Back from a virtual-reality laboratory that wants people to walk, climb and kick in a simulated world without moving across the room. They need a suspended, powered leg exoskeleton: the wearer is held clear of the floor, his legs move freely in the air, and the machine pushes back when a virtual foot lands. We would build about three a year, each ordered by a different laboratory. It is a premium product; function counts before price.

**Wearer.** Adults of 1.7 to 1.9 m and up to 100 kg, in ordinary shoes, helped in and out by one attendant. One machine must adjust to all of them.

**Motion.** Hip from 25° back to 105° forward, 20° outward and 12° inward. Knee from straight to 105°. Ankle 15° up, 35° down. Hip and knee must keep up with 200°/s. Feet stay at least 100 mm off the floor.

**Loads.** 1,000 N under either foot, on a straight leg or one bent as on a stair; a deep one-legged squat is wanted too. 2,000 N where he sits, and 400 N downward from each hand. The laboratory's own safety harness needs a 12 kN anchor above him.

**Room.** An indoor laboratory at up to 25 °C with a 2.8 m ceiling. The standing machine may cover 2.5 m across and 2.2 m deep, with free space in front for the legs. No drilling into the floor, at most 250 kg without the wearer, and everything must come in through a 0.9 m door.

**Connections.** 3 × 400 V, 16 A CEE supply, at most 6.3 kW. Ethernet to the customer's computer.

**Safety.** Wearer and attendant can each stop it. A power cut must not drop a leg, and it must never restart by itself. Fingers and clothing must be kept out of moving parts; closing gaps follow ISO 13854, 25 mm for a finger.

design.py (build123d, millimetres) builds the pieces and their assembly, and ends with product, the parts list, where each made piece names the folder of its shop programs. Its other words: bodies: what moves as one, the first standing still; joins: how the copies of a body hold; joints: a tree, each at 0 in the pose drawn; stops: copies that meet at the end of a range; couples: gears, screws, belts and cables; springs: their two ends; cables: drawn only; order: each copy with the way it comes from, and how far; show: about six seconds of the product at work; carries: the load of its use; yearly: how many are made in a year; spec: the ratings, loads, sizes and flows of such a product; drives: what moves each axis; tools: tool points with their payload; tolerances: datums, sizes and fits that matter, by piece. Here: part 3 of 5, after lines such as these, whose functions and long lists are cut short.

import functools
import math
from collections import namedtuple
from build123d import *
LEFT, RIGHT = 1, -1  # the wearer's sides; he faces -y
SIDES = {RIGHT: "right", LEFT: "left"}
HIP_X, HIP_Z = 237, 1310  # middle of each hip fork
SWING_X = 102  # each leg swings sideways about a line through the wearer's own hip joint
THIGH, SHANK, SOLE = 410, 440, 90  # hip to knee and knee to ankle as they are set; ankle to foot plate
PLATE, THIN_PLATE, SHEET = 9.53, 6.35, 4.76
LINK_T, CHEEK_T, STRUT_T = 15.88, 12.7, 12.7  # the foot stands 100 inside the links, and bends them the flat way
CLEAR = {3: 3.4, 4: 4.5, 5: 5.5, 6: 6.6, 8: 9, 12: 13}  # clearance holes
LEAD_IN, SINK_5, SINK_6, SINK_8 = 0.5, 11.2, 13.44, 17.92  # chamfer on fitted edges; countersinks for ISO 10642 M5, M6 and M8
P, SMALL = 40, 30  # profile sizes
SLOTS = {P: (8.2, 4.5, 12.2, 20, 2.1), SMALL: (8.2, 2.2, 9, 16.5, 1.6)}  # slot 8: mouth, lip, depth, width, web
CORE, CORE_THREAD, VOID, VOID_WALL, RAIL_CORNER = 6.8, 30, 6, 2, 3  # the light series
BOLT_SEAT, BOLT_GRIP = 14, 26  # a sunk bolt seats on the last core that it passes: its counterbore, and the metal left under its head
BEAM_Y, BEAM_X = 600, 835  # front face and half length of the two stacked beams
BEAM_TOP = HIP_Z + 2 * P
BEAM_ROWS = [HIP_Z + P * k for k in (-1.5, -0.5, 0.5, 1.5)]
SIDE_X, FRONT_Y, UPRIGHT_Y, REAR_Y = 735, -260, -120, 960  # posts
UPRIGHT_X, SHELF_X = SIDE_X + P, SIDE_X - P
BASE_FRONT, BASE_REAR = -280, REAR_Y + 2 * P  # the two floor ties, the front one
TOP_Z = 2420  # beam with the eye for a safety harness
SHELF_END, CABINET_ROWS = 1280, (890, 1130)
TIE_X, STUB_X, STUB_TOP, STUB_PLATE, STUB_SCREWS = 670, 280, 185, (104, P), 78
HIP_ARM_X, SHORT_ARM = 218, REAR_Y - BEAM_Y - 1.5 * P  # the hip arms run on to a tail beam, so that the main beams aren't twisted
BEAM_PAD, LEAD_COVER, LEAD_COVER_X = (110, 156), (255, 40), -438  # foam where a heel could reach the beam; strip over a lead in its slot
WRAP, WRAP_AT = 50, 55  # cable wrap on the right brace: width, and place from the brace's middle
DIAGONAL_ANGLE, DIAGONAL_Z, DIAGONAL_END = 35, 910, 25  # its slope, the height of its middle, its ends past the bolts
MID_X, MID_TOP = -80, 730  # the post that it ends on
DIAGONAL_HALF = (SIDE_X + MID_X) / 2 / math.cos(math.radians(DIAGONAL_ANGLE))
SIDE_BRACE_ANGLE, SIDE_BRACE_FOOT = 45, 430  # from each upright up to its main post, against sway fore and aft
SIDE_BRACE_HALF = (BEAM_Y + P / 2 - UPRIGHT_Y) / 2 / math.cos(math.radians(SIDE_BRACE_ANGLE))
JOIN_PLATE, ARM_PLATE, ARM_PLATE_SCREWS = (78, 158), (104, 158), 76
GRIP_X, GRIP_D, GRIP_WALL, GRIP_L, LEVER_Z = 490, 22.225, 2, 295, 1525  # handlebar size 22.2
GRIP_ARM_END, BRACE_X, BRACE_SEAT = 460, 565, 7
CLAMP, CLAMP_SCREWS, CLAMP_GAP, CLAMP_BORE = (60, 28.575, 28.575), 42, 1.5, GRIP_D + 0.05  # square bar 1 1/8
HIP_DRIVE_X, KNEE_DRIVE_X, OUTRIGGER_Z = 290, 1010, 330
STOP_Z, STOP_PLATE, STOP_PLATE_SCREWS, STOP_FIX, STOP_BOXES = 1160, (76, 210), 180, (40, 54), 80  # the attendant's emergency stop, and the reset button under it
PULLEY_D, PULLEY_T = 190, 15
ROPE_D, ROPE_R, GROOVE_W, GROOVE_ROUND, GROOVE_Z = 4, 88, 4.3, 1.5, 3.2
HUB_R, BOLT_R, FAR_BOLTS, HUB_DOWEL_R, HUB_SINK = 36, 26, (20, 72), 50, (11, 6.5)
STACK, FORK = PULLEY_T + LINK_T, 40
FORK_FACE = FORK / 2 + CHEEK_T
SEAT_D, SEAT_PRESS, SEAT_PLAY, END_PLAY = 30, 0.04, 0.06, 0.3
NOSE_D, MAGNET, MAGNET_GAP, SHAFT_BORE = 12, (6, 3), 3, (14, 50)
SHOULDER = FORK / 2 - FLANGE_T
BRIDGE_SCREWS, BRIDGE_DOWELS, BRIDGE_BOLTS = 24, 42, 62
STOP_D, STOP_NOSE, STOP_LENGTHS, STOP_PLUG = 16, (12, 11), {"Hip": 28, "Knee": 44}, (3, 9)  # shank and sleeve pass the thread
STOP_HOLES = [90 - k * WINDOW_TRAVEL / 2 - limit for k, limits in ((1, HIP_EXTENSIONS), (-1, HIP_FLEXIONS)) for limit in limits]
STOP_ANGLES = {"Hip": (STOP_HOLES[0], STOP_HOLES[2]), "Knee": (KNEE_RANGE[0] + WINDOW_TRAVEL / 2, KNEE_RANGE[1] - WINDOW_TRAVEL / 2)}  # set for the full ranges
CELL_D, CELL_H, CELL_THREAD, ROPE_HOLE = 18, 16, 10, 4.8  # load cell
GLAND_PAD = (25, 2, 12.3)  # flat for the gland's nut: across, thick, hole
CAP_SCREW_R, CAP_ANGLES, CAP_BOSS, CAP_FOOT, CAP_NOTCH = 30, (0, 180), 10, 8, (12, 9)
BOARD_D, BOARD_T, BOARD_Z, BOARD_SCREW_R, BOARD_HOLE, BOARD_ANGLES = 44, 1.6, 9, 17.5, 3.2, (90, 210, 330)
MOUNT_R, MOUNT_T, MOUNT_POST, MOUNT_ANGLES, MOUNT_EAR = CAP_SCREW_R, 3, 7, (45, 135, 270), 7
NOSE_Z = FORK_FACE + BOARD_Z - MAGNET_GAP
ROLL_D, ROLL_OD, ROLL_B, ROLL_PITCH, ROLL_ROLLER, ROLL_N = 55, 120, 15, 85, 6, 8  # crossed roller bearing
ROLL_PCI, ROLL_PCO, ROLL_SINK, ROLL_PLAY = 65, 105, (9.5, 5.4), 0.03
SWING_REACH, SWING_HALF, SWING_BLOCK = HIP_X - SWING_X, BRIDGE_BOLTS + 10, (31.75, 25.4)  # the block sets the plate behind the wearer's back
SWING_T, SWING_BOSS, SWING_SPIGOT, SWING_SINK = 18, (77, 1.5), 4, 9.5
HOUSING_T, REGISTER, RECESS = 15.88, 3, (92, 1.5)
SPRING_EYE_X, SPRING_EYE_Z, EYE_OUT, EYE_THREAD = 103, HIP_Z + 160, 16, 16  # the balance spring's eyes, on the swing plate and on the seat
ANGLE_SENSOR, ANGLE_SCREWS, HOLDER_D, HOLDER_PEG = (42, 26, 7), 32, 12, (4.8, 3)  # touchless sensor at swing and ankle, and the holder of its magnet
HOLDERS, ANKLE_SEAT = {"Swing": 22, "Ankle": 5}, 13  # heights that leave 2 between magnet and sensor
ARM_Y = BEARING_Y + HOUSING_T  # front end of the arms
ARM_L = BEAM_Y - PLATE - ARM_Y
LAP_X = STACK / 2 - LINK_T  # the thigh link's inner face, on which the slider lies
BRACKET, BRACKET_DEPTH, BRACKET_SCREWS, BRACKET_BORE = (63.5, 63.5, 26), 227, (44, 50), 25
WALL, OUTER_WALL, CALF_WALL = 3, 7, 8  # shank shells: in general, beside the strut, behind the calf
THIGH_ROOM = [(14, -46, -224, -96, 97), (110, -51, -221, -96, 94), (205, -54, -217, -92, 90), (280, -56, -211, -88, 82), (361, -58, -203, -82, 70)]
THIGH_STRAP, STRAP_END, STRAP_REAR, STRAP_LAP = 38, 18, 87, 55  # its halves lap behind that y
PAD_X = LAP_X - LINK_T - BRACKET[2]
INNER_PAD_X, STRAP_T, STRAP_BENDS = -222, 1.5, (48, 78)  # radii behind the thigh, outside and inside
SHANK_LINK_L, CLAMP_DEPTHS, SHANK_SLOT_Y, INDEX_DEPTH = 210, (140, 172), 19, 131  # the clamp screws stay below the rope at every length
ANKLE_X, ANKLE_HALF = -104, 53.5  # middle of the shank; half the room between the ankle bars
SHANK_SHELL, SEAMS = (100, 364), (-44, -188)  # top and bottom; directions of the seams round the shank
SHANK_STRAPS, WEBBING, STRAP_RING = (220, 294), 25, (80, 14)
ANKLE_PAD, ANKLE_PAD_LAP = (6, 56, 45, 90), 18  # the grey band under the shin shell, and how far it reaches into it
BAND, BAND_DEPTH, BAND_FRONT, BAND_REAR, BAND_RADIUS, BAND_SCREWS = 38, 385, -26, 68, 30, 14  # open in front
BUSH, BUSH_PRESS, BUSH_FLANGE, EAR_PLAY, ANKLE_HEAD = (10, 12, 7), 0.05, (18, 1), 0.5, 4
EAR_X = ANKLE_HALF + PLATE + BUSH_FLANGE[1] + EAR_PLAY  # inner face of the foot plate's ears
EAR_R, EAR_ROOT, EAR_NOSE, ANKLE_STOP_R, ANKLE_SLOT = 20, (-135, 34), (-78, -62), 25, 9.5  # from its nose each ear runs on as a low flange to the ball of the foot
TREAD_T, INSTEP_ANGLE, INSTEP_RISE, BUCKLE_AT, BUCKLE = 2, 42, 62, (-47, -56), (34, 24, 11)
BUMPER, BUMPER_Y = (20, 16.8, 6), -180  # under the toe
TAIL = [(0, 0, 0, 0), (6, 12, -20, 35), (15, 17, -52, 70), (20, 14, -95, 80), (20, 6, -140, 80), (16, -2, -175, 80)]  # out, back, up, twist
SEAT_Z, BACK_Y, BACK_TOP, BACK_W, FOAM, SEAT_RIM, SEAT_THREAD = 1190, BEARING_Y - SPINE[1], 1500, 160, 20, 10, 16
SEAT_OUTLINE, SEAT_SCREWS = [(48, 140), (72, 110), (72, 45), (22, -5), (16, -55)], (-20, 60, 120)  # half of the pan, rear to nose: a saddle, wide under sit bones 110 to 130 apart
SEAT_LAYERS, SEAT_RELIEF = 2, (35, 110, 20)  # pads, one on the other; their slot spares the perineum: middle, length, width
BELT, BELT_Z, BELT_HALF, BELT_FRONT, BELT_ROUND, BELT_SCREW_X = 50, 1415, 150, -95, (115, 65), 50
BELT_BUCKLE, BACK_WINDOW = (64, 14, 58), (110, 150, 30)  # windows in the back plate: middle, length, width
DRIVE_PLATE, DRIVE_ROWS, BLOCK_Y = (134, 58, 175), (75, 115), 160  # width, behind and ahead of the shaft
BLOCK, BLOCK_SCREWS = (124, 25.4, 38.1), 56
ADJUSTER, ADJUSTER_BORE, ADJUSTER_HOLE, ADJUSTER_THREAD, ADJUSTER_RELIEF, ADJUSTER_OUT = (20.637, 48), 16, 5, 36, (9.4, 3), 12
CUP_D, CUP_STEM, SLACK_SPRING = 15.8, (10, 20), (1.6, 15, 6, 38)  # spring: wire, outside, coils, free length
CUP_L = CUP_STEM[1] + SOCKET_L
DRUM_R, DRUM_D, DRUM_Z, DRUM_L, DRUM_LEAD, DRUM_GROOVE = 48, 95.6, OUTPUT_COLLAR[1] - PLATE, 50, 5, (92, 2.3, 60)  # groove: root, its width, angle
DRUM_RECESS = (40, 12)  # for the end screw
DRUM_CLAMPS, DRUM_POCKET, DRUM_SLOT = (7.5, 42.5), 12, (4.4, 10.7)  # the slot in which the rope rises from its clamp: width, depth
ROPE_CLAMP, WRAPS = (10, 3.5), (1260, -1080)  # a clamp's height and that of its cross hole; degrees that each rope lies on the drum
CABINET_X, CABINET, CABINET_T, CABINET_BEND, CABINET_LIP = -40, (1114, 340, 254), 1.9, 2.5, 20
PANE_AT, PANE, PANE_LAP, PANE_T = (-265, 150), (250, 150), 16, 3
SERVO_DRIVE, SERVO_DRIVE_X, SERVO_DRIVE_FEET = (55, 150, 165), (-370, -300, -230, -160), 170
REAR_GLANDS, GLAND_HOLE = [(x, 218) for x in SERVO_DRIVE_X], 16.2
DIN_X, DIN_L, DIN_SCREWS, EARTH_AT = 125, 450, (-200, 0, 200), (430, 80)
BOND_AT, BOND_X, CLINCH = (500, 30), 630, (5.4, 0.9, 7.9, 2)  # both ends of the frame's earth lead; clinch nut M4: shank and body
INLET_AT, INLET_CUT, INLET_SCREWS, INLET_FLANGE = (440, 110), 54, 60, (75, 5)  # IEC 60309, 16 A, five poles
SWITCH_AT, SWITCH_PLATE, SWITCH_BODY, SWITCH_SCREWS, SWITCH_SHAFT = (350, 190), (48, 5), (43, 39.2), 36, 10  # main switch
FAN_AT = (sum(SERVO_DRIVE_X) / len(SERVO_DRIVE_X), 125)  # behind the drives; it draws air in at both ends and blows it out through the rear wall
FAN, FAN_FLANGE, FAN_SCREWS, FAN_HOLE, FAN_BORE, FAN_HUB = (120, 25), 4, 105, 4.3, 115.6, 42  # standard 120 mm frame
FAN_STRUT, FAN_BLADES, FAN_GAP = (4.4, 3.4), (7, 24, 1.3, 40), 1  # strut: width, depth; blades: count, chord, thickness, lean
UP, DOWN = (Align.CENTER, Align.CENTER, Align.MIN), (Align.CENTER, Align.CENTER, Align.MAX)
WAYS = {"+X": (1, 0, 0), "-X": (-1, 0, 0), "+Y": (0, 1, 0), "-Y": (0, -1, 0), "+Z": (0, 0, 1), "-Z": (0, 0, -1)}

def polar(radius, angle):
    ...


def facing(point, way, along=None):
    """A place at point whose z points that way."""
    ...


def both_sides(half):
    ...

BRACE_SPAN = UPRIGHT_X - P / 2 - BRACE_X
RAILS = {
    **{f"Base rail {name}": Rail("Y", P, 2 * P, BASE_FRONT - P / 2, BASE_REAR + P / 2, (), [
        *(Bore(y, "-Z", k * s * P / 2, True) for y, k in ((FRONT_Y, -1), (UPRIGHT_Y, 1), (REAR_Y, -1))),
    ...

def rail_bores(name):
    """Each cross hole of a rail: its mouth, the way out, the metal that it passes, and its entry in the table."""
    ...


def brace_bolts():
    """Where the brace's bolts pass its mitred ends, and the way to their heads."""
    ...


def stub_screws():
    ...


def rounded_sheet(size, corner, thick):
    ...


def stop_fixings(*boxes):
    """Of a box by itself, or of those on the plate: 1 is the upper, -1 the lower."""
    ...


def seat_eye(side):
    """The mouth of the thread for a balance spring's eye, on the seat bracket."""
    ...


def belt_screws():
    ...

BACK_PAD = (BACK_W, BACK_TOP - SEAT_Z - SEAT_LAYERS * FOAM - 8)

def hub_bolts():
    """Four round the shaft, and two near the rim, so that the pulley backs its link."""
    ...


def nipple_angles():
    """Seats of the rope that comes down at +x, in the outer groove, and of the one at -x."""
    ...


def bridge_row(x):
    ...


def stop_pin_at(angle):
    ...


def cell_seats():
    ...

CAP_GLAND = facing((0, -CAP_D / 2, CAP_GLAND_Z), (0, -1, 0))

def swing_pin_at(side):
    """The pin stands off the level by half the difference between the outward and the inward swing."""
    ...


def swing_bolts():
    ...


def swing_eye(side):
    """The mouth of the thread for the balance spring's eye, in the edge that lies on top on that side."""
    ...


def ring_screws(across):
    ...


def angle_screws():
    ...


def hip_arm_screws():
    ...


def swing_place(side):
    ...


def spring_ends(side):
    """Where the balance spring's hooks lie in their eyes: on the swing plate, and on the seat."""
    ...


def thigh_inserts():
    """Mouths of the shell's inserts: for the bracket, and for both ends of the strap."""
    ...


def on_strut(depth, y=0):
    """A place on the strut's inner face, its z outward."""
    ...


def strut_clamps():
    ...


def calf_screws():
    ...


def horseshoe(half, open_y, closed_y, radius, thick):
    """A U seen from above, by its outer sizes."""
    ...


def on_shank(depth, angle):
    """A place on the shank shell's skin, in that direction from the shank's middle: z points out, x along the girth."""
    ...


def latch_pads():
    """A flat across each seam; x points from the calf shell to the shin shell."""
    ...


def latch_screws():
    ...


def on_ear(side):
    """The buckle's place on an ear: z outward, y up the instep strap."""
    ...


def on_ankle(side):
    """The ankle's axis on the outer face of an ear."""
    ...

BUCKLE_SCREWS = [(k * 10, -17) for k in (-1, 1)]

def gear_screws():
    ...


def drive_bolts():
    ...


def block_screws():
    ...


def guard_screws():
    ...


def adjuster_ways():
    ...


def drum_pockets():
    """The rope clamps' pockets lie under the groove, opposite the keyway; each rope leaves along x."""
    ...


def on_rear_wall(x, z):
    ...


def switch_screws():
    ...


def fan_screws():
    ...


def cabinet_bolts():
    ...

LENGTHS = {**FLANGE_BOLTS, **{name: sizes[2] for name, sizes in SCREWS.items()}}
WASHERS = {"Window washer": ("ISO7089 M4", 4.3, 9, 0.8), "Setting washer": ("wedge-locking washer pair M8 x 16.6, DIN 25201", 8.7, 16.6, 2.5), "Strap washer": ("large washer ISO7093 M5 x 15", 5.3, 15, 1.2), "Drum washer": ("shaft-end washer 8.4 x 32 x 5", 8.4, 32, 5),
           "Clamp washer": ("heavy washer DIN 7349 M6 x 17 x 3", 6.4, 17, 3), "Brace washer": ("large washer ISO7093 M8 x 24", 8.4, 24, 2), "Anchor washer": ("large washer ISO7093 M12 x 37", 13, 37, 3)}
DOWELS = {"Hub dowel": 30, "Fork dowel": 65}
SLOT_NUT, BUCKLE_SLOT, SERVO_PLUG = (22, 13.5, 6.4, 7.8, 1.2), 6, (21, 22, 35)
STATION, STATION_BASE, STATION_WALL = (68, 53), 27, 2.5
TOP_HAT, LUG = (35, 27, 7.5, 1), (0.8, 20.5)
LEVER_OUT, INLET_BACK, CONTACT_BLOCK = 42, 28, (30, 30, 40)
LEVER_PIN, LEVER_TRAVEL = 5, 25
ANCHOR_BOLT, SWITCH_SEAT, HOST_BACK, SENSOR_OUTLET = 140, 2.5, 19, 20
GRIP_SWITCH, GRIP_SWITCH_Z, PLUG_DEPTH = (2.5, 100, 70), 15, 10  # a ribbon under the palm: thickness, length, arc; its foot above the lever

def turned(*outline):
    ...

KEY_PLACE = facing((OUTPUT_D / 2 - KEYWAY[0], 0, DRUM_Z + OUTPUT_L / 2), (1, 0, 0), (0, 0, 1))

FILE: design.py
def make_pelvis_belt():
    """Both halves, shut; their ends lie behind the back plate."""
    rear = BACK_Y + STRAP_T
    with BuildPart() as belt:
        for closed, radius in zip((BELT_FRONT, rear), BELT_ROUND):
            extrude(horseshoe(BELT_HALF, rear / 2, closed, radius, STRAP_T), amount=BELT / 2, both=True)
        with Locations(facing((0, rear, 0), (0, 1, 0), (1, 0, 0))):
            Box(2 * (BELT_SCREW_X - STRAP_END), BELT, 4 * STRAP_T, mode=Mode.SUBTRACT)
            with GridLocations(2 * BELT_SCREW_X, 0, 2, 1):
                Hole(CLEAR[5] / 2, 2 * STRAP_T)
    return belt.part


def make_belt_buckle():
    with BuildPart() as buckle:
        Box(*BELT_BUCKLE)
        fillet(buckle.edges(), 3)
        Box(BELT_BUCKLE[0], STRAP_T, BELT, mode=Mode.SUBTRACT)
    return buckle.part


def make_cable_wrap():
    with BuildPart() as wrap:
        with BuildSketch(Plane.YZ):
            RectangleRounded(SMALL + 2 * STRAP_T, SMALL + 2 * STRAP_T, RAIL_CORNER + STRAP_T)
            RectangleRounded(SMALL - 0.1, SMALL - 0.1, RAIL_CORNER, mode=Mode.SUBTRACT)
        extrude(amount=WRAP / 2, both=True)
    return wrap.part


def make_sole_bumper():
    return turned((0, -BUMPER[2]), (BUMPER[1] / 2, -BUMPER[2]), (BUMPER[0] / 2, 0), (0, 0))


def make_buckle():
    with BuildPart() as buckle:
        Box(*BUCKLE, align=UP)
        fillet(buckle.edges().filter_by(Axis.X).group_by(Axis.Z)[-1], 3)
        with BuildSketch():
            with Locations((0, BUCKLE_SCREWS[0][1] + 2)):
                RectangleRounded(BUCKLE[0], 14, 3)
            with Locations(*BUCKLE_SCREWS):
                Circle(CLEAR[4] / 2, mode=Mode.SUBTRACT)
        extrude(amount=1.5)
        with Locations((0, 0, BUCKLE_SLOT)):
            Box(WEBBING + 1, BUCKLE[1], STRAP_T, mode=Mode.SUBTRACT)
    return buckle.part


def make_instep_strap():
    """Over the shoe and through both buckles; the spare ends hang."""
    ear = Plane(on_ear(1))
    start, path = ear.from_local_coords((0, -BUCKLE[1] / 2 - 12, BUCKLE_SLOT)), []
    points = [start + Vector(row[:3]) for row in TAIL]
    for k, (point, row) in enumerate(zip(points, TAIL)):
        way = (points[min(k + 1, len(TAIL) - 1)] - points[k - 1]).normalized() if k else -ear.y_dir
        wide = ear.x_dir * polar(1, row[3])[0] + Vector(polar(1, row[3])[1], 0, 0)
        path.append(Plane(origin=point, x_dir=wide - way * wide.dot(way), z_dir=way))
    with BuildPart() as strap:
        for plane, row in zip(path, TAIL):
            with BuildSketch(plane):
                Rectangle(WEBBING if row is not TAIL[-1] else WEBBING / 2, STRAP_T)
        loft()
        mirror(about=Plane.YZ)
        with BuildSketch(Plane(origin=(0, *BUCKLE_AT), x_dir=(1, 0, 0), z_dir=Vector(1, 0, 0).cross(ear.y_dir))):
            add(horseshoe(start.X + STRAP_T / 2, -BUCKLE[1] / 2 - 12, INSTEP_RISE, 45, STRAP_T))
        extrude(amount=WEBBING / 2, both=True)
    return strap.part


def make_station_base():
    with BuildPart() as base:
        with BuildSketch():
            RectangleRounded(STATION[0], STATION[0], 5)
        extrude(amount=STATION_BASE + 6)
        offset(amount=-STATION_WALL, openings=base.faces().sort_by(Axis.Z)[-1])
        with Locations(*stop_fixings()):
            Hole(CLEAR[4] / 2, 2 * STATION_WALL)
        with Locations(STATION_GLAND):
            Hole(GLAND_HOLE / 2, 2 * STATION_WALL)
    return base.part


STATION_GLAND = facing((-4, STATION[0] / 2, 18), (0, 1, 0), (1, 0, 0))


def make_station_lid():
    with BuildPart() as lid:
        with BuildSketch(Plane.XY.offset(STATION_BASE + 6)):
            RectangleRounded(STATION[0], STATION[0], 5)
        extrude(amount=STATION[1] - STATION_BASE - 6)
        offset(amount=-STATION_WALL, openings=lid.faces().sort_by(Axis.Z)[0])
        with Locations((0, 0, STATION[1])):
            Cylinder(29.5 / 2, 11, align=UP)
            Cylinder(9, 11, align=UP, mode=Mode.SUBTRACT)
        with Locations((0, 0, STATION[1] - STATION_WALL)):
            Box(*CONTACT_BLOCK, align=DOWN)
    return lid.part


def make_station_button():
    z = STATION[1]
    return turned((0, z), (9, z), (9, z + 20), (20, z + 20), (20, z + 31), (13, z + 39), (0, z + 39))


def make_servo_drive():
    width, depth, high = SERVO_DRIVE
    with BuildPart() as drive:
        Box(width, depth, high, align=UP)
        Box(width - 20, SERVO_DRIVE_FEET + 14, 3, align=UP)
        with Locations((width / 2, 0, 3)), GridLocations(0, 14, 1, 9):  # heat sink
            Box(24, 8, high, align=UP, mode=Mode.SUBTRACT)
        with Locations((-6, 0, high)), GridLocations(0, 45, 1, 3):  # plugs: mains, control, motor
            Box(22, 36, 10, align=UP)
        with GridLocations(0, SERVO_DRIVE_FEET, 1, 2):
            Hole(CLEAR[4] / 2)
    return drive.part


def make_fan_frame():
    """Its outlet face, with the struts, lies on z = 0."""
    side, deep = FAN
    with BuildPart() as frame:
        with BuildSketch(Plane.XY, Plane.XY.offset(deep - FAN_FLANGE)):
            RectangleRounded(side, side, 6)
        extrude(amount=FAN_FLANGE)
        Cylinder(FAN_BORE / 2 + 2, deep, align=UP)
        Hole(FAN_BORE / 2)
        Cylinder(FAN_HUB / 2, FAN_STRUT[1], align=UP)
        with PolarLocations(0, 2, angular_range=180):
            Box(FAN_BORE + 2, *FAN_STRUT, align=UP)
        with Locations(*fan_screws()):
            Hole(FAN_HOLE / 2)
    return frame.part


def make_fan_rotor():
    count, chord, thick, lean = FAN_BLADES
    foot, top = FAN_STRUT[1] + FAN_GAP / 2, FAN[1] - FAN_GAP / 2
    with BuildPart() as rotor:
        with Locations((0, 0, (foot + top) / 2)):
            Cylinder(FAN_HUB / 2, top - foot)
            with PolarLocations((FAN_HUB + FAN_BORE) / 4, count):
                Box(FAN_BORE / 2 - FAN_HUB / 4, chord, thick, rotation=(lean, 0, 0))  # flat blades
            Cylinder(FAN_BORE / 2 - FAN_GAP, top - foot, mode=Mode.INTERSECT)
    return rotor.part


def make_top_hat_rail():
    wide, waist, high, t = TOP_HAT
    with BuildPart() as hat:
        with BuildSketch(Plane.YZ):
            Polygon(*both_sides([(waist / 2, 0), (waist / 2, high - t), (wide / 2, high - t), (wide / 2, high), (waist / 2 - t, high), (waist / 2 - t, t)]), align=None)
        extrude(amount=DIN_L / 2, both=True)
        with Locations(*((x, 0) for x in DIN_SCREWS)):
            Hole(CLEAR[4] / 2)
    return hat.part


def make_module(width, high):
    """A device that clips on the top-hat rail, with a row of terminals along each side."""
    wide, waist, foot, t = TOP_HAT
    with BuildPart() as module:
        with BuildSketch(Plane.YZ):
            Polygon(*both_sides([(wide / 2, foot), (wide / 2, foot - t), (waist / 2 + 2, foot - t), (waist / 2 + 2, foot - 4), (48, foot - 4), (48, high - 18), (24, high - 18), (24, high)])[::-1], align=None)
        extrude(amount=width / 2, both=True)
    return module.part


def make_inlet():
    side, thick = INLET_FLANGE
    with BuildPart() as inlet:
        with BuildSketch():
            RectangleRounded(side, side, 6)
            with GridLocations(INLET_SCREWS, INLET_SCREWS, 2, 2):
                Circle(CLEAR[4] / 2, mode=Mode.SUBTRACT)
        extrude(amount=thick)
        Cylinder(INLET_CUT / 2 - 1, INLET_BACK, align=DOWN)
        with Locations((0, 0, thick)):
            Cylinder(56.5 / 2, 37, align=UP)
            Cylinder(50 / 2, 37, align=UP, mode=Mode.SUBTRACT)
            with Locations(*inlet_poles()):
                Cylinder(5 / 2, 34, align=UP)
    return inlet.part


def inlet_poles():
    """Three lives, neutral, and earth at six o'clock."""
    return [polar(26.5 / 2, 72 * k - 18) for k in range(5)]

def make_main_switch():
    with BuildPart() as switch:
        add(rounded_sheet((SWITCH_PLATE[0], SWITCH_PLATE[0]), 3, SWITCH_PLATE[1]))
        with Locations((0, 0, SWITCH_PLATE[1])):
            with Locations(*switch_screws()):
                CounterBoreHole(CLEAR[4] / 2, 4.1, SWITCH_PLATE[1] - SWITCH_SEAT)
            Cylinder(29 / 2, 3, align=UP)
        with BuildSketch(Plane.XY.offset(SWITCH_PLATE[1])):
            SlotOverall(34, 8, rotation=30)
        extrude(amount=20)
    return switch.part


def make_main_switch_body():
    side, deep = SWITCH_BODY
    with BuildPart() as body:
        Cylinder(SWITCH_SHAFT / 2 - 2, CABINET_T, align=DOWN)
        with Locations((0, 0, -CABINET_T)):
            Box(side, side, deep, align=DOWN)
            with Locations(*switch_screws()):
                Hole(4 / 2, 12)
    return body.part


def make_reset_button():
    z = STATION[1]
    return turned((0, z), (9, z), (9, z + 11), (0, z + 11))


def make_host_socket():
    return turned((0, -HOST_BACK), (4, -HOST_BACK), (4, -15), (8, -15), (8, 0), (10, 0), (10, 4), (6, 4), (6, -5), (4.2, -5), (4.2, 3.5), (0, 3.5))


def make_clinch_nut():
    shank, deep, body, high = CLINCH
    return turned((4 / 2, -deep), (shank / 2, -deep), (shank / 2, 0), (body / 2, 0), (body / 2, high), (4 / 2, high))


def make_ring_terminal(d):
    with BuildPart() as terminal:
        Cylinder(0.75 * d + 1.5, LUG[0], align=UP)
        with Locations((-10, 0)):
            Box(14, 4, LUG[0], align=UP)
        with Locations((-LUG[1], 0)):
            Box(9, 5, 5, align=(Align.MIN, Align.CENTER, Align.MIN))
        Hole((d + 0.3) / 2)
    return terminal.part


# ==== Where each copy stands, and the order of assembly ===========================================================
PLACES, BODIES, JOINS, ORDER, CABLES = {}, {"frame": []}, [], [], []
JOINTS, STOPS, COUPLES, DRIVES, TOOLS, SPRINGS = [], [], [], [], [], []
ANKLE_SENSORS, FLIP = {}, Rot(0, 180, 0)


def way_of(place, local=(0, 0, 1)):
    return [round(v, 5) + 0 for v in (place * Pos(local)).position - place.position]


def point_of(place, local=(0, 0, 0)):
    return [round(v, 3) + 0 for v in (place * Pos(local)).position]


def copies(piece, body, *places):
    first = len(PLACES.setdefault(piece, []))
    PLACES[piece] += places
    names = [f"{piece}-{first + k + 1}" for k in range(len(places))]
    BODIES.setdefault(body, []).extend(names)
    return names


def put(steps, piece, body, places, way=None, travel=60, join=None):
    """One step: copies of a piece come in along way, or else along their own z."""
    places = places if isinstance(places, list) else [places]
    names = copies(piece, body, *places)
    steps.append({"put": names, "from": list(way or way_of(places[0])), "travel": travel} if steps else {"put": names})
    JOINS.extend([name, *join] for name in names if join)
    return names[0] if len(names) == 1 else names


def screws(steps, piece, body, places):
    """Screws go in along their own axes, those that lie alike in one step."""
    sets, names = {}, []
    for place in places:
        sets.setdefault(tuple(way_of(place)), []).append(place)
    for alike in sets.values():
        put(steps, piece, body, alike, travel=LENGTHS[piece] + 20)
        names += steps[-1]["put"]
    return names


def sidelong(step, way):
    """The screws of that step are brought up to their holes from the side."""
    step["path"] = [[round(v * (step["travel"] + 20), 3) for v in step.pop("from")], [200 * v for v in way]]
    del step["travel"]


def fit(steps, name, group, way, travel=100):
    """A group that was built aside goes in."""
    first = not steps
    steps += [{"group": name, "steps": group}, {"put": ["@" + name]} if first else {"put": ["@" + name], "from": list(way), "travel": travel}]


def spread(frame, points, z=0):
    return [frame * Pos(*point, z) for point in points]


def member(steps, name, place, way, nuts=(), travel=100):
    """A rail with its slot nuts, each given by its point on the rail's face and the way out of that face."""
    if not nuts:
        return put(steps, name, "frame", place, way, travel)
    r, group = RAILS[name], []
    along = way_of(place, WAYS["+" + r.axis])
    copy = put(group, name, "frame", place)
    put(group, "Slot nut", "frame", [facing(Vector(point) - Vector(out) * SLOTS[P][1], out, along) for point, out in nuts], along, r.end - r.start + 30)
    fit(steps, copy.lower() + " with nuts", group, way, travel)
    return copy


def middle(name):
    return (RAILS[name].start + RAILS[name].end) / 2


def bolts(steps, piece, name, place, *which):
    """Bolts in the holes of a rail, by their places in its list of holes."""
    seats = [facing(mouth - out * (thick - BOLT_GRIP) * bore.sunk, out) for mouth, out, thick, bore in rail_bores(name)]
    screws(steps, piece, "frame", [place * seats[k] for k in which])


def turn_to(side):
    return Rot(0, 0, 0 if side == LEFT else 180)


def upright_at(side):
    return Pos(side * UPRIGHT_X, UPRIGHT_Y, middle("Upright")) * turn_to(side)


def rear_post_at(side):
    return Pos(side * SIDE_X, REAR_Y, middle("Rear post")) * turn_to(side)


def drive_places(side):
    """The hip's and the knee's drive unit."""
    return (facing((side * (HIP_DRIVE_X - P / 2 - PLATE), REAR_Y + SHORT_ARM + DRIVE_ROWS[0], HIP_Z), (-side, 0, 0), (0, 0, -side)),
            facing((side * KNEE_DRIVE_X, UPRIGHT_Y - P / 2 - PLATE, OUTRIGGER_Z - sum(DRIVE_ROWS) / 2), (0, -1, 0), (1, 0, 0)))


def nuts_under(frame, points, depth):
    return [(point_of(frame, (*point, -depth)), way_of(frame)) for point in points]


CABINET_AT = Pos(CABINET_X, sum(CABINET_ROWS) / 2, BEAM_TOP + P)
FAN_PLACE = CABINET_AT * on_rear_wall(*FAN_AT) * Pos(0, 0, -CABINET_T) * FLIP
FRAME_EARTH = Pos(BOND_X, CABINET_ROWS[1], BEAM_TOP + P)  # the anodising is scraped off under its lug
STOP_AT = facing((SIDE_X, FRONT_Y - P / 2 - THIN_PLATE, STOP_Z), (0, -1, 0), (1, 0, 0))
BUTTON_BOXES = {"Emergency stop": STOP_AT * Pos(0, STOP_BOXES / 2), "Reset": STOP_AT * Rot(0, 0, 180) * Pos(0, STOP_BOXES / 2)}  # from here both legs are in full view (ISO 13849-1, 5.2.2)
FRONTWARD, REARWARD, UPWARD = WAYS["-Y"], WAYS["+Y"], WAYS["+Z"]


def on_beam(x, out=0):
    return facing((x, BEAM_Y - out, HIP_Z), FRONTWARD, (1, 0, 0))


def plate_holes(spacing):
    return [(k * spacing / 2, z - HIP_Z) for z in BEAM_ROWS for k in (-1, 1)]


def side_brace(side):
    """Its x runs down the slope, and its y inward."""
    run, rise = polar(SIDE_BRACE_HALF, SIDE_BRACE_ANGLE)
    down = Vector(0, -run, -rise)
    return facing((side * (UPRIGHT_X + P), UPRIGHT_Y + run, SIDE_BRACE_FOOT + rise), down.cross(Vector(-side, 0, 0)), down)


def build_base():
    base, lean = [], Rot(0, DIAGONAL_ANGLE, 0)
    diagonal, rear_tie = Pos((MID_X - SIDE_X) / 2, REAR_Y + P, DIAGONAL_Z) * lean, Pos(0, BASE_REAR, P / 2)
    rails = {s: Pos(s * (SIDE_X + P / 2), middle("Base rail left"), P / 2) for s in SIDES}
    for s, side in SIDES.items():
        member(base, f"Base rail {side}", rails[s], (s, 0, 0), [((s * UPRIGHT_X, BEAM_Y + P / 2, P), UPWARD)])
        if s == RIGHT:
            put(base, "Front tie", "frame", Pos(0, BASE_FRONT, P / 2), UPWARD)
            put(base, "Rear tie", "frame", rear_tie, UPWARD)
        bolts(base, "Frame bolt", f"Base rail {side}", rails[s], 3, 4)
        base[-1]["travel"] += P
    for s, side in SIDES.items():
        stop = nuts_under(STOP_AT, [(0, k * STOP_PLATE_SCREWS / 2) for k in (-1, 1)], THIN_PLATE) if s == LEFT else ()
        member(base, "Front post", Pos(s * SIDE_X, FRONT_Y, middle("Front post")), UPWARD, stop)
        member(base, "Upright", upright_at(s), UPWARD, [
            ((s * (UPRIGHT_X - P / 2), UPRIGHT_Y, BEAM_ROWS[3] + SMALL / 2 + BRACE_SPAN), (-s, 0, 0)), (point_of(side_brace(s), (SIDE_BRACE_HALF, P / 2, 0)), (s, 0, 0))])
        member(base, "Rear post", rear_post_at(s), UPWARD, [(point_of(diagonal, (-DIAGONAL_HALF, -P / 2, 0)), REARWARD)] * (s == RIGHT))
        bolts(base, "Frame bolt", f"Base rail {side}", rails[s], 0, 1, 2)
    member(base, "Mid post", Pos(MID_X, BASE_REAR, middle("Mid post")), UPWARD, [(point_of(diagonal, (DIAGONAL_HALF, P / 2, 0)), FRONTWARD)])
    bolts(base, "Frame bolt", "Rear tie", rear_tie, 0)
    at, stubs = Pos(0, BEAM_Y + P / 2, 1.5 * P), {side: Pos(s * STUB_X, BEAM_Y + P / 2, 2 * P) for s, side in SIDES.items()}
    member(base, "Cross rail", at, UPWARD, [nut for stub in stubs.values() for nut in nuts_under(stub, stub_screws(), 0)])
    bolts(base, "Slot bolt", "Cross rail", at, 0, 1)
    for side, stub in stubs.items():
        post = []
        put(post, "Stub plate", "frame", stub)
        put(post, "Stub post", "frame", stub * Pos(0, 0, middle("Stub post") - 2 * P))
        screws(post, "Arm screw", "frame", [stub * FLIP])
        fit(base, f"{side} stub post", post, UPWARD)
        screws(base, "Plate screw", "frame", spread(stub, stub_screws(), PLATE))
    fit(ORDER, "base", base, UPWARD)
    put(ORDER, "Diagonal", "frame", diagonal, UPWARD, 900)
    bolts(ORDER, "Slot bolt", "Diagonal", diagonal, 0, 1)
    top, at, washer = [], Pos(0, UPRIGHT_Y, TOP_Z), Pos(0, 0, WASHERS["Anchor washer"][3])
    put(top, "Top beam", "frame", at)
    for piece, face in (("Anchor bolt", at * Pos(0, 0, 1.5 * P)), ("Anchor eye", at * FLIP * Pos(0, 0, 1.5 * P))):
        put(top, "Anchor washer", "frame", face, travel=30)
        put(top, piece, "frame", face * washer, travel=ANCHOR_BOLT + 20)
    fit(ORDER, "top beam with anchor", top, UPWARD)
    for s in SIDES:
        bolts(ORDER, "Rail bolt", "Upright", upright_at(s), 1, 2, 3)


def build_beam():
    joined = [s * x for s in SIDES for x in (BEAM_X, TIE_X)]
    nuts = [nut for xs, spacing in ((joined, P), ((-HIP_ARM_X, 0, HIP_ARM_X), ARM_PLATE_SCREWS)) for x in xs for nut in nuts_under(on_beam(x), plate_holes(spacing), 0)]
    for s in SIDES:
        at = Pos(s * (BEAM_X + P), BEAM_Y + P / 2, middle("Main post")) * turn_to(s)
        member(ORDER, "Main post", at, (s, 0, 0), [n for n in nuts if s * n[0][0] > BEAM_X] + [(point_of(side_brace(s), (-SIDE_BRACE_HALF, -P / 2, 0)), (-s, 0, 0))])
        bolts(ORDER, "Frame bolt", "Main post", at, 0)
        ORDER[-1]["travel"] += P
        put(ORDER, "Side brace", "frame", side_brace(s), UPWARD, 1300)
        bolts(ORDER, "Slot bolt", "Side brace", side_brace(s), 0, 1)
    lower, upper = (Pos(0, BEAM_Y + P / 2, HIP_Z + k * P) for k in (-1, 1))
    inside = [n for n in nuts if abs(n[0][0]) < BEAM_X]
    seats = [at for x in joined for at in spread(on_beam(x), plate_holes(P), PLATE)]
    on_posts = [at for at in seats if abs(at.position.X) > BEAM_X]
    at_ends = [at for at in seats if BEAM_X - P < abs(at.position.X) < BEAM_X and at.position.Z < HIP_Z]
    put(ORDER, "Joining plate", "frame", [on_beam(s * BEAM_X) for s in SIDES])
    screws(ORDER, "Plate screw", "frame", on_posts)
    member(ORDER, "Lower beam", lower, UPWARD, [n for n in inside if n[0][2] < HIP_Z], 200)
    screws(ORDER, "Plate screw", "frame", at_ends)
    beam = member(ORDER, "Upper beam", upper, UPWARD, [n for n in inside if n[0][2] > HIP_Z] + [((s * SHELF_X, BEAM_Y + P / 2, BEAM_TOP), UPWARD) for s in SIDES])
    put(ORDER, "Joining plate", "frame", [on_beam(s * TIE_X) for s in SIDES])
    screws(ORDER, "Plate screw", "frame", [at for at in seats if at not in on_posts + at_ends])
    for k, s in enumerate(SIDES):
        at = Pos(s * SIDE_X, middle("Side rail"), BEAM_ROWS[3])
        put(ORDER, "Side rail", "frame", at, UPWARD)
        bolts(ORDER, "Rail bolt", "Upper beam", upper, 2 * k)
        bolts(ORDER, "Rail bolt", "Side rail", at, 0)
        put(ORDER, "Short arm", "frame", Pos(s * HIP_ARM_X, BEAM_Y + P + SHORT_ARM / 2, HIP_Z), UPWARD, 200)
        bolts(ORDER, "Frame bolt", "Upper beam", upper, 2 * k + 1)
        bolts(ORDER, "Frame bolt", "Lower beam", lower, k)
    tail = Pos(0, REAR_Y, HIP_Z)
    put(ORDER, "Tail beam", "frame", tail, UPWARD, 200)
    for s in SIDES:
        bolts(ORDER, "Rail bolt", "Rear post", rear_post_at(s), 1, 2)
    bolts(ORDER, "Rail bolt", "Tail beam", tail, *range(4))
    for k, s in enumerate(SIDES):
        hip, knee = drive_places(s)
        member(ORDER, "Short arm", Pos(s * HIP_DRIVE_X, REAR_Y + (P + SHORT_ARM) / 2, HIP_Z), UPWARD, nuts_under(hip, drive_bolts(), PLATE))
        bolts(ORDER, "Rail bolt", "Tail beam", tail, 2 * k + 4, 2 * k + 5)
        member(ORDER, "Short arm", Pos(s * (UPRIGHT_X + (P + SHORT_ARM) / 2), UPRIGHT_Y, OUTRIGGER_Z) * Rot(0, 0, 90), (s, 0, 0), nuts_under(knee, drive_bolts(), PLATE))
        bolts(ORDER, "Rail bolt", "Upright", upright_at(s), 4, 5)
        sidelong(ORDER[-1], REARWARD)
    shelves = {s: Pos(s * SHELF_X, middle("Shelf rail left"), BEAM_TOP + P / 2) for s in SIDES}
    for s, side in SIDES.items():
        member(ORDER, f"Shelf rail {side}", shelves[s], UPWARD, [((s * (SIDE_X - P / 2), REAR_Y, BEAM_TOP + P / 2), (s, 0, 0))])
        bolts(ORDER, "Slot bolt", f"Shelf rail {side}", shelves[s], 0)
        bolts(ORDER, "Slot bolt", "Rear post", rear_post_at(s), 0)
    for k, y in enumerate(CABINET_ROWS):
        member(ORDER, "Cabinet rail", Pos(0, y, BEAM_TOP + P / 2), UPWARD, [n for n in nuts_under(CABINET_AT, cabinet_bolts(), 0) + nuts_under(FRAME_EARTH, [(0, 0)], 0) if n[0][1] == y])
        for s, side in SIDES.items():
            bolts(ORDER, "Rail bolt", f"Shelf rail {side}", shelves[s], k + 1)
    put(ORDER, "Lead cover", "frame", on_beam(LEAD_COVER_X) * Pos(0, P / 2), join=(beam, "glue"))
    put(ORDER, "Beam pad", "frame", [on_beam(s * HIP_ARM_X / 2) for s in SIDES], join=(beam, "glue"))


def nuts_on_washers(kind, places):
    """Large washers span the profile's slot."""
    put(ORDER, f"{kind} washer", "frame", places, travel=30)
    put(ORDER, f"{kind} nut", "frame", [place * Pos(0, 0, WASHERS[f"{kind} washer"][3]) for place in places], travel=30)


def build_grip(s):
    z = BEAM_ROWS[3]
    put(ORDER, "Grip arm", "frame", Pos(s * middle("Grip arm"), UPRIGHT_Y, z) * turn_to(s), UPWARD)
    bolts(ORDER, "Long rail bolt", "Upright", upright_at(s), 0)
    brace = Pos(s * (BRACE_X + BRACE_SPAN / 2), UPRIGHT_Y, z + (SMALL + BRACE_SPAN) / 2) * turn_to(s) * Rot(0, -45, 0)
    stay = put(ORDER, "Brace", "frame", brace)
    if s == RIGHT:
        ORDER.append({"put": copies("Cable wrap", "frame", brace * Pos(WRAP_AT, 0)), "in_place": "tied"})
        JOINS.append([*ORDER[-1]["put"], stay, "tie"])
    for piece, (foot, way) in zip(("Frame bolt", "Brace bolt"), brace_bolts()):
        screws(ORDER, piece, "frame", [brace * facing(foot + way * BRACE_SEAT, way)])
    nuts_on_washers("Brace", [Pos(s * BRACE_X, UPRIGHT_Y, z - SMALL / 2) * FLIP])
    half = CLAMP[1] / 2
    at = Pos(s * GRIP_X, UPRIGHT_Y - SMALL / 2 - half, z)
    collar = put(ORDER, "Grip clamp", "frame", at * turn_to(-s), FRONTWARD)
    grip = put(ORDER, "Grip", "frame", at * Pos(0, 0, -SMALL / 2), join=(collar, "clamp"))
    screws(ORDER, "Through screw, thread lock", "frame", [at * facing((k * CLAMP_SCREWS / 2, -half, 0), FRONTWARD) for k in (-1, 1)])
    nuts_on_washers("Clamp", [at * facing((k * CLAMP_SCREWS / 2, half + SMALL, 0), REARWARD) for k in (-1, 1)])
    lever = at * Pos(0, 0, LEVER_Z - z) * turn_to(s)
    name = f"{SIDES[s]} stop lever"  # pulled, it stops the drives; its own spring brings it back
    body = put(ORDER, "Lever body", "frame", lever, travel=160, join=(grip, "clamp"))
    blade, = copies("Lever blade", name, lever)
    ORDER[-1]["put"].append(blade)
    JOINTS.append({"name": name, "type": "hinge", "on": "frame", "moves": name, "at": point_of(lever, (LEVER_OUT, 0, 0)), "axis": way_of(lever, FRONTWARD), "range": [0, LEVER_TRAVEL]})
    STOPS.extend({"joint": name, "at": a, "between": [blade, other]} for a, other in ((0, body), (LEVER_TRAVEL, grip)))
    put(ORDER, "Grip switch", "frame", at * facing((0, GRIP_D / 2 + GRIP_SWITCH[0], LEVER_Z - z + GRIP_SWITCH_Z + GRIP_SWITCH[1] / 2), REARWARD, (1, 0, 0)), join=(grip, "glue"))
    ends = ("Brake release button", "Grip grommet") if s == RIGHT else ("Grip plug", "Grip plug")
    for piece, end in zip(ends, (Pos(0, 0, GRIP_L - SMALL / 2), Pos(0, 0, -SMALL / 2) * FLIP)):
        put(ORDER, piece, "frame", at * end, join=(grip, "press"))
    return lever


def arm_group(x, heights):
    """One or two arms on a plate that is then screwed to the beam."""
    group, plate = [], on_beam(x, PLATE) * FLIP
    put(group, "Arm plate", "frame", plate)
    for z in heights:
        put(group, "Arm", "frame", Pos(x, ARM_Y + ARM_L / 2, z), FRONTWARD)
    screws(group, "Arm screw", "frame", spread(plate, [(0, z - HIP_Z + k * P / 2) for z in heights for k in (-1, 1)], PLATE))
    fit(ORDER, f"arm at {x}", group, FRONTWARD)
    screws(ORDER, "Plate screw", "frame", spread(on_beam(x), plate_holes(ARM_PLATE_SCREWS), PLATE))


BEARING_AT = facing((0, ARM_Y, HIP_Z), FRONTWARD, (1, 0, 0))


def swing_sensor_at(side):
    return facing((side * SWING_X, ARM_Y, HIP_Z), REARWARD, (1, 0, 0))


def build_arms():
    arm_group(0, (HIP_Z - P, HIP_Z + P))
    for s in SIDES:
        arm_group(s * HIP_ARM_X, (HIP_Z,))
    group = []
    housing = put(group, "Bearing plate", "frame", BEARING_AT)
    for s in SIDES:
        put(group, "Angle sensor", "frame", swing_sensor_at(s))
        screws(group, "Sensor screw, thread lock", "frame", spread(swing_sensor_at(s), angle_screws(), ANGLE_SENSOR[2]))
    fit(ORDER, "bearing plate with sensors", group, FRONTWARD)
    screws(ORDER, "Arm screw", "frame", spread(BEARING_AT, hip_arm_screws(), HOUSING_T))
    return housing


def spring_eye(steps, body, mouth):
    put(steps, "Eye lock nut", body, mouth, travel=20)
    put(steps, "Spring eye", body, mouth * Pos(0, 0, EYE_OUT), travel=40)


def build_seat():
    group, at = [], Pos(0, 0, SEAT_Z)
    top, back = at * Pos(0, 0, THIN_PLATE), at * facing((0, BACK_Y, 0), FRONTWARD, (1, 0, 0))
    put(group, "Seat bracket", "frame", at)
    pan = put(group, "Seat pan", "frame", at)
    screws(group, "Sunk screw, thread lock", "frame", spread(top, [(0, y) for y in SEAT_SCREWS]))
    put(group, "Seat rim", "frame", top * Pos(0, 0, -FOAM), join=(pan, "glue"))
    under = pan
    for layer in range(SEAT_LAYERS):
        under = put(group, "Seat pad", "frame", top * Pos(0, 0, layer * FOAM), join=(under, "glue"))
    for s in SIDES:
        spring_eye(group, "frame", at * seat_eye(s))
    fit(ORDER, "seat", group, UPWARD, 300)
    plate = put(ORDER, "Back plate", "frame", back, UPWARD, 300)
    screws(ORDER, "Seat bolt", "frame", spread(back, [(0, z - SEAT_Z) for z in BEAM_ROWS], THIN_PLATE))
    put(ORDER, "Back pad", "frame", back * Pos(0, BACK_TOP - SEAT_Z - BACK_PAD[1] / 2, THIN_PLATE), join=(plate, "glue"))
    put(ORDER, "Pelvis belt", "frame", Pos(0, 0, BELT_Z), travel=150)
    ORDER[-1]["put"] += copies("Belt buckle", "frame", Pos(0, BELT_FRONT + STRAP_T / 2, BELT_Z))
    ends = [place * FLIP for place in spread(back, belt_screws(), -STRAP_T)]
    put(ORDER, "Strap washer", "frame", ends, travel=20)
    screws(ORDER, "Strap screw, thread lock", "frame", [end * Pos(0, 0, WASHERS["Strap washer"][3]) for end in ends])
    for s, side in SIDES.items():
        leg, seat = spring_ends(s)
        spring = put(ORDER, f"Balance spring {side}", "frame", facing(seat, leg - seat, REARWARD), UPWARD)
        SPRINGS.append({"copy": spring, "from": ["frame", point_of(Pos(seat))], "to": [f"{side} hip carrier", point_of(Pos(leg))]})


def stop_pin(steps, body, place, plate):
    """A pin in its sleeve, standing on a plate that a screw passes from behind."""
    pin = put(steps, "Stop pin", body, place)
    screws(steps, "Pin screw, thread lock", body, [place * Pos(0, 0, -plate) * FLIP])
    return put(steps, "Stop buffer", body, place, join=(pin, "press"))


def held_magnet(steps, kind, body, place, on):
    holder = put(steps, f"{kind} magnet holder", body, place, travel=20, join=(on, "glue"))
    put(steps, "Magnet", body, place * Pos(0, 0, HOLDERS[kind] - MAGNET[1]), travel=20, join=(holder, "glue"))


def build_swing(leg, s, carrier):
    """The swing plate goes on the leg, and the leg on its bearing."""
    at, seat = swing_place(s), BEARING_AT * Pos(s * SWING_X, 0, HOUSING_T - REGISTER)
    put(leg, "Swing block", carrier, at * Pos(SWING_REACH, 0, -SWING_BLOCK[1]))
    group = []
    plate = put(group, "Swing plate", carrier, at)
    buffer = stop_pin(group, carrier, at * Pos(*swing_pin_at(s), SWING_T), SWING_T)
    held_magnet(group, "Swing", carrier, at * Pos(0, 0, SWING_T + SWING_BOSS[1] + SWING_SPIGOT), plate)
    spring_eye(group, carrier, at * swing_eye(s))
    fit(leg, carrier, group, REARWARD)
    screws(leg, "Fork screw, thread lock", carrier, spread(at, swing_bolts(), SWING_T))
    put(ORDER, "Swing bearing outer ring", "frame", seat)
    ORDER[-1]["put"] += copies("Swing bearing inner ring", carrier, at * Pos(0, 0, SWING_T + SWING_BOSS[1] + ROLL_B) * FLIP)
    screws(ORDER, "Ring screw, thread lock", "frame", spread(seat, ring_screws(ROLL_PCO), ROLL_B - ROLL_SINK[1]))
    fit(ORDER, f"{SIDES[s]} leg", leg, FRONTWARD, 900)
    screws(ORDER, "Ring screw, thread lock", carrier, [place * FLIP for place in spread(at, ring_screws(ROLL_PCI), SWING_SINK)])
    return [buffer, HOUSING]


def build_rotor(steps, name, fixed, turning, at, bar, side, way):
    """Pulley, link, shaft and bearings; side is the pulley's side of the link, outward or inward."""
    group, pulley_at = [], at * Pos(0, 0, side * LINK_T / 2)
    link_at = at * (FLIP if side > 0 else Pos()) * Pos(0, 0, LAP_X)
    pulley = put(group, "Pulley", turning, pulley_at)
    put(group, "Hub dowel", turning, link_at * Pos(0, -HUB_DOWEL_R, LEAD_IN - PULLEY_T), join=(pulley, "press"))
    put(group, bar, turning, link_at)
    if side > 0:
        put(group, "Knee guard", turning, link_at, join=(pulley, "glue"))
    screws(group, "Hub screw, thread lock", turning, spread(link_at, hub_bolts(), LINK_T - HUB_SINK[1]))
    shaft = put(group, "Joint shaft", turning, at, travel=80, join=(pulley, "press"))
    for place in (Pos(0, 0, SHOULDER), FLIP * Pos(0, 0, SHOULDER - END_PLAY)):
        put(group, "Joint bearing inner ring", turning, at * place, join=(shaft, "press"))
        group[-1]["put"] += copies("Joint bearing outer ring", fixed, at * place)
    put(group, "Magnet", turning, at * Pos(0, 0, NOSE_Z - MAGNET[1]), join=(shaft, "glue"))  # magnetised across its diameter
    # Each rope is bought with this nipple swaged on and proof loaded. Its plain end is threaded through from here to the drum; the nipples stand here without it
    put(group, "Rope nipple", turning, [pulley_at * Rot(0, 0, a) * Pos(ROPE_R, 0, k * GROOVE_Z) for a, k in zip(nipple_angles(), (1, -1))], travel=20)
    fit(steps, name + " rotor", group, way)
    return pulley, pulley_at


def build_fork(steps, s, kind, body, at, bridge_piece, bridge_at):
    """Inner cheek with its stop pins, and the bridge. To limit a hip to its wearer's range, a pin changes places with a plug."""
    group, inward, hand = [], way_of(at, (0, 0, -1)), Pos() if s == LEFT else FLIP
    bridge = put(group, bridge_piece, body, bridge_at)
    put(group, "Fork dowel", body, spread(at, bridge_row(BRIDGE_DOWELS), -DOWELS["Fork dowel"] / 2), join=(bridge, "press"))
    cheek = put(group, "Inner cheek", body, at * Pos(0, 0, CHEEK_T / 2 - FORK_FACE) * hand, inward)
    put(group, "Cheek cover", body, at * Pos(0, 0, -FORK_FACE - PANE_T / 2) * hand, inward, join=(cheek, "glue"))
    mouths, sleeves = {a: at * Pos(*stop_pin_at(s * a), -FORK_FACE) * FLIP for a in STOP_HOLES}, []
    for angle in STOP_ANGLES[kind]:
        stop, mouth = [], mouths.pop(angle)
        pin = put(stop, f"{kind} stop pin", body, mouth)
        sleeves.append(put(stop, "Stop sleeve", body, mouth * Pos(0, 0, STOP_NOSE[1] - STOP_LENGTHS[kind]) * FLIP, travel=20, join=(pin, "press")))
        fit(group, pin.lower() + " with sleeve", stop, inward)
        if kind == "Knee":  # locked in, so that no knee is ever set past straight
            JOINS.append([pin, cheek, "glue"])
    put(group, "Blanking plug", body, list(mouths.values()), travel=20)
    ends = [bridge_at * seat for seat in cell_seats()]
    put(group, "Load cell", body, ends, travel=20)
    put(group, "Sheath socket", body, [end * Pos(0, 0, CELL_H) for end in ends], travel=20)
    fit(steps, f"{SIDES[s]} {kind.lower()} fork", group, inward)
    return sleeves


def board_place(at):
    return at * Pos(0, 0, FORK_FACE + BOARD_Z + BOARD_T) * FLIP


def close_fork(steps, body, at):
    """Outer cheek and screws, then the sensor under its cap."""
    face = at * Pos(0, 0, FORK_FACE)
    put(steps, "Outer cheek", body, at * Pos(0, 0, FORK / 2))
    screws(steps, "Fork screw, thread lock", body, spread(face, bridge_row(BRIDGE_SCREWS)))
    put(steps, "Sensor mount", body, face)
    screws(steps, "Mount screw, thread lock", body, spread(face, [polar(MOUNT_R, a) for a in MOUNT_ANGLES], MOUNT_T))
    put(steps, "Sensor board", body, board_place(at), way_of(at))
    screws(steps, "Tapping screw", body, spread(face, [polar(BOARD_SCREW_R, a) for a in BOARD_ANGLES], BOARD_Z + BOARD_T))
    cap = []
    put(cap, "Sensor cap", body, face)
    put(cap, "Cap gland", body, face * CAP_GLAND, travel=20)
    put(cap, "Cap gland nut", body, face * CAP_GLAND * Pos(0, 0, -GLAND_PAD[1]) * FLIP, travel=12)
    fit(steps, body + " sensor cap", cap, way_of(face))
    screws(steps, "Cap screw, thread lock", body, spread(face, [polar(CAP_SCREW_R, a) for a in CAP_ANGLES], CAP_FOOT))


def mirrored(place, side):
    """A place on the left leg, as it lies on the leg of that side."""
    plane, flip = Plane(place), lambda v: Vector(side * v.X, v.Y, v.Z)
    return facing(flip(plane.origin), flip(plane.z_dir), flip(plane.x_dir))


def build_thigh_shell(steps, s, body, thigh):
    inward, group = way_of(thigh, (-s, 0, 0)), []
    pad, ends = ([thigh * mirrored(place, s) for place in places] for places in thigh_inserts())
    put(steps, "Thigh bracket", body, thigh * facing((s * PAD_X, 0, -BRACKET_DEPTH), (s, 0, 0), (0, 1, 0)), inward)
    shell = put(group, f"Thigh shell {SIDES[s]}", body, thigh)
    put(group, "Bracket insert", body, pad, travel=20, join=(shell, "press"))  # all inserts are knurled and melted in
    for piece, end in zip(("Shell insert", "Short insert"), ends):
        put(group, piece, body, end, travel=20, join=(shell, "press"))
    depth, outer, inner, front, rear = THIGH_ROOM[3]
    put(group, "Liner", body, thigh * facing((s * (outer + inner) / 2, front - 0.6, 15 - depth), FRONTWARD, (1, 0, 0)), travel=150, way=way_of(thigh, REARWARD), join=(shell, "glue"))
    put(group, "Thigh strap", body, thigh * Pos(s * (PAD_X - STRAP_T + INNER_PAD_X) / 2, 0, -BRACKET_DEPTH) * (Pos() if s == LEFT else FLIP), way_of(thigh, REARWARD))
    for end in ends:
        put(group, "Strap washer", body, end * Pos(0, 0, STRAP_T), travel=20)
        screws(group, "Strap screw, thread lock", body, [end * Pos(0, 0, STRAP_T + WASHERS["Strap washer"][3])])
    fit(steps, f"{SIDES[s]} thigh shell", group, inward)
    screws(steps, "Bracket screw, thread lock", body, [place * Pos(0, 0, BRACKET[2] + LINK_T - HUB_SINK[1]) for place in pad])


def set_length(steps, body, seats):
    """The screws that hold a limb's length are opened for each wearer, so washers lock them."""
    put(steps, "Setting washer", body, seats, travel=20)
    screws(steps, "Setting screw", body, [seat * Pos(0, 0, WASHERS["Setting washer"][3]) for seat in seats])

def build_shank(steps, s, body, shank):
    side, group = SIDES[s], []
    on = lambda place: shank * mirrored(place, s)
    inward, outer_face, pads = way_of(shank, (-s, 0, 0)), Pos(0, 0, PLATE), [on(place) for place in latch_pads()]
    liner = lambda angle: on(on_shank(SHANK_STRAPS[0] + 10, angle)) * Pos(0, 0, -0.8 - CALF_WALL if angle > 0 else 0.9 - WALL)
    calf = put(group, f"Calf shell {side}", body, shank)
    for place in calf_screws():
        put(group, "Shell insert", body, on(place), travel=20, join=(calf, "press"))
    put(group, "Liner", body, liner(90), way_of(liner(90), (0, 0, -1)), 150, (calf, "glue"))
    put(group, "Strut", body, shank * turn_to(s), way_of(shank, (s, 0, 0)))
    screws(group, "Sunk screw, thread lock", body, [on(place) * Pos(0, 0, STRUT_T) for place in calf_screws()])
    put(group, "Ankle band", body, shank * Pos(s * ANKLE_X, 0, -BAND_DEPTH), inward)
    bar = shank * facing((s * (ANKLE_X - ANKLE_HALF), 0, -SHANK), (-s, 0, 0), (0, -s, 0))
    put(group, "Ankle bar", body, bar)
    bars = [on(on_strut(SHANK)).position, bar.position]
    bars = [facing(point, way_of(shank, (k * s, 0, 0)), way_of(shank, (0, k * s, 0))) * outer_face for point, k in zip(bars, (1, -1))]
    screws(group, "Strut screw, thread lock", body, [place for face in bars for place in spread(face, [(k * BAND_SCREWS, SHANK - BAND_DEPTH) for k in (-1, 1)])])
    door = []
    shin = put(door, f"Shin shell {side}", body, shank)
    put(door, "Liner", body, liner(-100), way_of(liner(-100), (0, 0, -1)), 60, (shin, "glue"))
    hem = on(on_shank(SHANK_SHELL[1] - ANKLE_PAD_LAP / 2, -90)) * Pos(0, s * (ANKLE_PAD_LAP - ANKLE_PAD[1]) / 2, 0.5 - WALL)
    put(door, "Ankle pad", body, hem, way_of(hem, (0, 0, -1)), 60, (shin, "glue"))
    for pad in pads:
        put(door, "Latch catch", body, pad, travel=20)
        screws(door, "Tapping screw", body, spread(pad, latch_screws()[1], 1))
    fit(group, f"{side} shin shell", door, way_of(shank, (s * polar(1, sum(SEAMS) / 2)[0], polar(1, sum(SEAMS) / 2)[1], 0)))
    for pad in pads:
        put(group, "Latch base", body, pad, travel=20)
        group[-1]["put"] += copies("Latch lever", body, pad)
        screws(group, "Tapping screw", body, spread(pad, latch_screws()[0], 1))
    for name in ("Upper", "Lower"):
        strap, = copies(f"{name} shank strap {side}", body, shank)
        group.append({"put": [strap], "in_place": "tied"})  # cinched and closed with hook and loop
        JOINS.extend([strap, shell, "tie"] for shell in (calf, shin))
    fit(steps, f"{side} calf", group, way_of(shank, (0, 0, -1)), 150)
    lap = Pos(0, 0, STRUT_T + LINK_T)
    put(steps, "Index screw", body, on(on_strut(INDEX_DEPTH)) * lap, travel=40)
    set_length(steps, body, [on(place) * lap for place in strut_clamps()])
    return bars


def build_foot(steps, s, shank_body, body, foot, bars):
    group = []
    plate = put(group, "Foot plate", body, foot)
    put(group, "Tread", body, foot * Pos(0, 0, -SOLE), travel=150, join=(plate, "glue"))
    put(group, "Sole bumper", body, foot * Pos(0, BUMPER_Y, -SOLE - SHEET), way_of(foot, (0, 0, -1)), 20, (plate, "glue"))
    buckles = []
    for k in (-1, 1):
        put(group, "Ankle bush", body, foot * facing((k * EAR_X, 0, 0), (-k, 0, 0)), travel=20, join=(plate, "press"))
        buckles.append(put(group, "Buckle", body, foot * on_ear(k), travel=20))
        screws(group, "Short screw, thread lock", body, spread(foot * on_ear(k), BUCKLE_SCREWS, 1.5))
    fit(steps, f"{SIDES[s]} foot", group, way_of(bars[0], (0, -1, 0)))
    pivots = [put(steps, "Ankle screw", shank_body, face, travel=30) for face in bars]
    stop = screws(steps, "Ankle stop screw, thread lock", shank_body, [face * Pos(0, -ANKLE_STOP_R, 0) for face in bars])[0]
    held_magnet(steps, "Ankle", shank_body, bars[0] * Pos(0, 0, BUSH[2] + 2 * EAR_PLAY + ANKLE_HEAD), pivots[0])
    ear = foot * on_ankle(s)
    put(steps, "Ankle sensor seat", body, ear, travel=20)
    put(steps, "Angle sensor", body, ear * Pos(0, 0, ANKLE_SEAT), travel=20)
    screws(steps, "Ankle sensor screw, thread lock", body, spread(ear, angle_screws(), ANKLE_SEAT + ANGLE_SENSOR[2]))
    ANKLE_SENSORS[s] = body, ear * Pos(0, 0, ANKLE_SEAT)
    strap, = copies("Instep strap", body, foot)
    steps.append({"put": [strap], "in_place": "threaded"})
    JOINS.extend([strap, buckle, "clamp"] for buckle in buckles)
    return plate, stop


def build_drive(name, at):
    group, rotor = [], name + " drum"
    put(group, "Drive plate", "frame", at)
    case = put(group, "Servo case", "frame", at, way_of(at, (0, 0, -1)))
    output, = copies("Servo output", rotor, at)
    group[-1]["put"].append(output)
    screws(group, "Gearbox screw, thread lock", "frame", spread(at, gear_screws()))
    put(group, "Key", rotor, at * KEY_PLACE, travel=20)
    drum_at = at * Pos(0, 0, DRUM_Z)
    put(group, "Drum", rotor, drum_at, join=(output, "glue"))  # retaining compound keeps the reversing torque from working the key loose
    recess = drum_at * Pos(0, 0, DRUM_L - DRUM_RECESS[1])
    put(group, "Drum washer", rotor, recess, travel=20)
    screws(group, "Drum screw, thread lock", rotor, [recess * Pos(0, 0, WASHERS["Drum washer"][3])])
    put(group, "Rope clamp", rotor, [drum_at * place * Pos(0, 0, ROPE_CLAMP[1] - DRUM_POCKET) for place in drum_pockets()], travel=20)
    put(group, "Sheath block", "frame", at * Pos(0, BLOCK_Y))
    screws(group, "Block screw, thread lock", "frame", [place * FLIP for place in spread(at, block_screws(), -PLATE)])
    ends = [at * facing((x, BLOCK_Y + BLOCK[1] / 2, z), REARWARD) for x, z in adjuster_ways()]
    put(group, "Lock nut", "frame", ends, travel=20)
    put(group, "Sheath adjuster", "frame", [end * Pos(0, 0, ADJUSTER_OUT) for end in ends], travel=40)
    floors = [end * Pos(0, 0, ADJUSTER_OUT + ADJUSTER[1] - CUP_L) for end in ends]
    for spring, floor in zip(put(group, "Slack spring", "frame", floors), floors):
        SPRINGS.append({"copy": spring, "from": ["frame", point_of(floor)], "to": ["frame", point_of(floor, (0, 0, CUP_STEM[1]))]})
    put(group, "Sheath cup", "frame", floors)
    fit(ORDER, name + " drive", group, way_of(at, (0, -1, 0)), 200)
    screws(ORDER, "Plate screw", "frame", spread(at, drive_bolts()))
    put(ORDER, "Drum guard", "frame", at)
    screws(ORDER, "Panel screw", "frame", spread(at, guard_screws(), WALL))
    JOINTS.append({"name": rotor, "type": "hinge", "on": "frame", "moves": rotor, "at": point_of(at), "axis": way_of(at)})
    return case, output
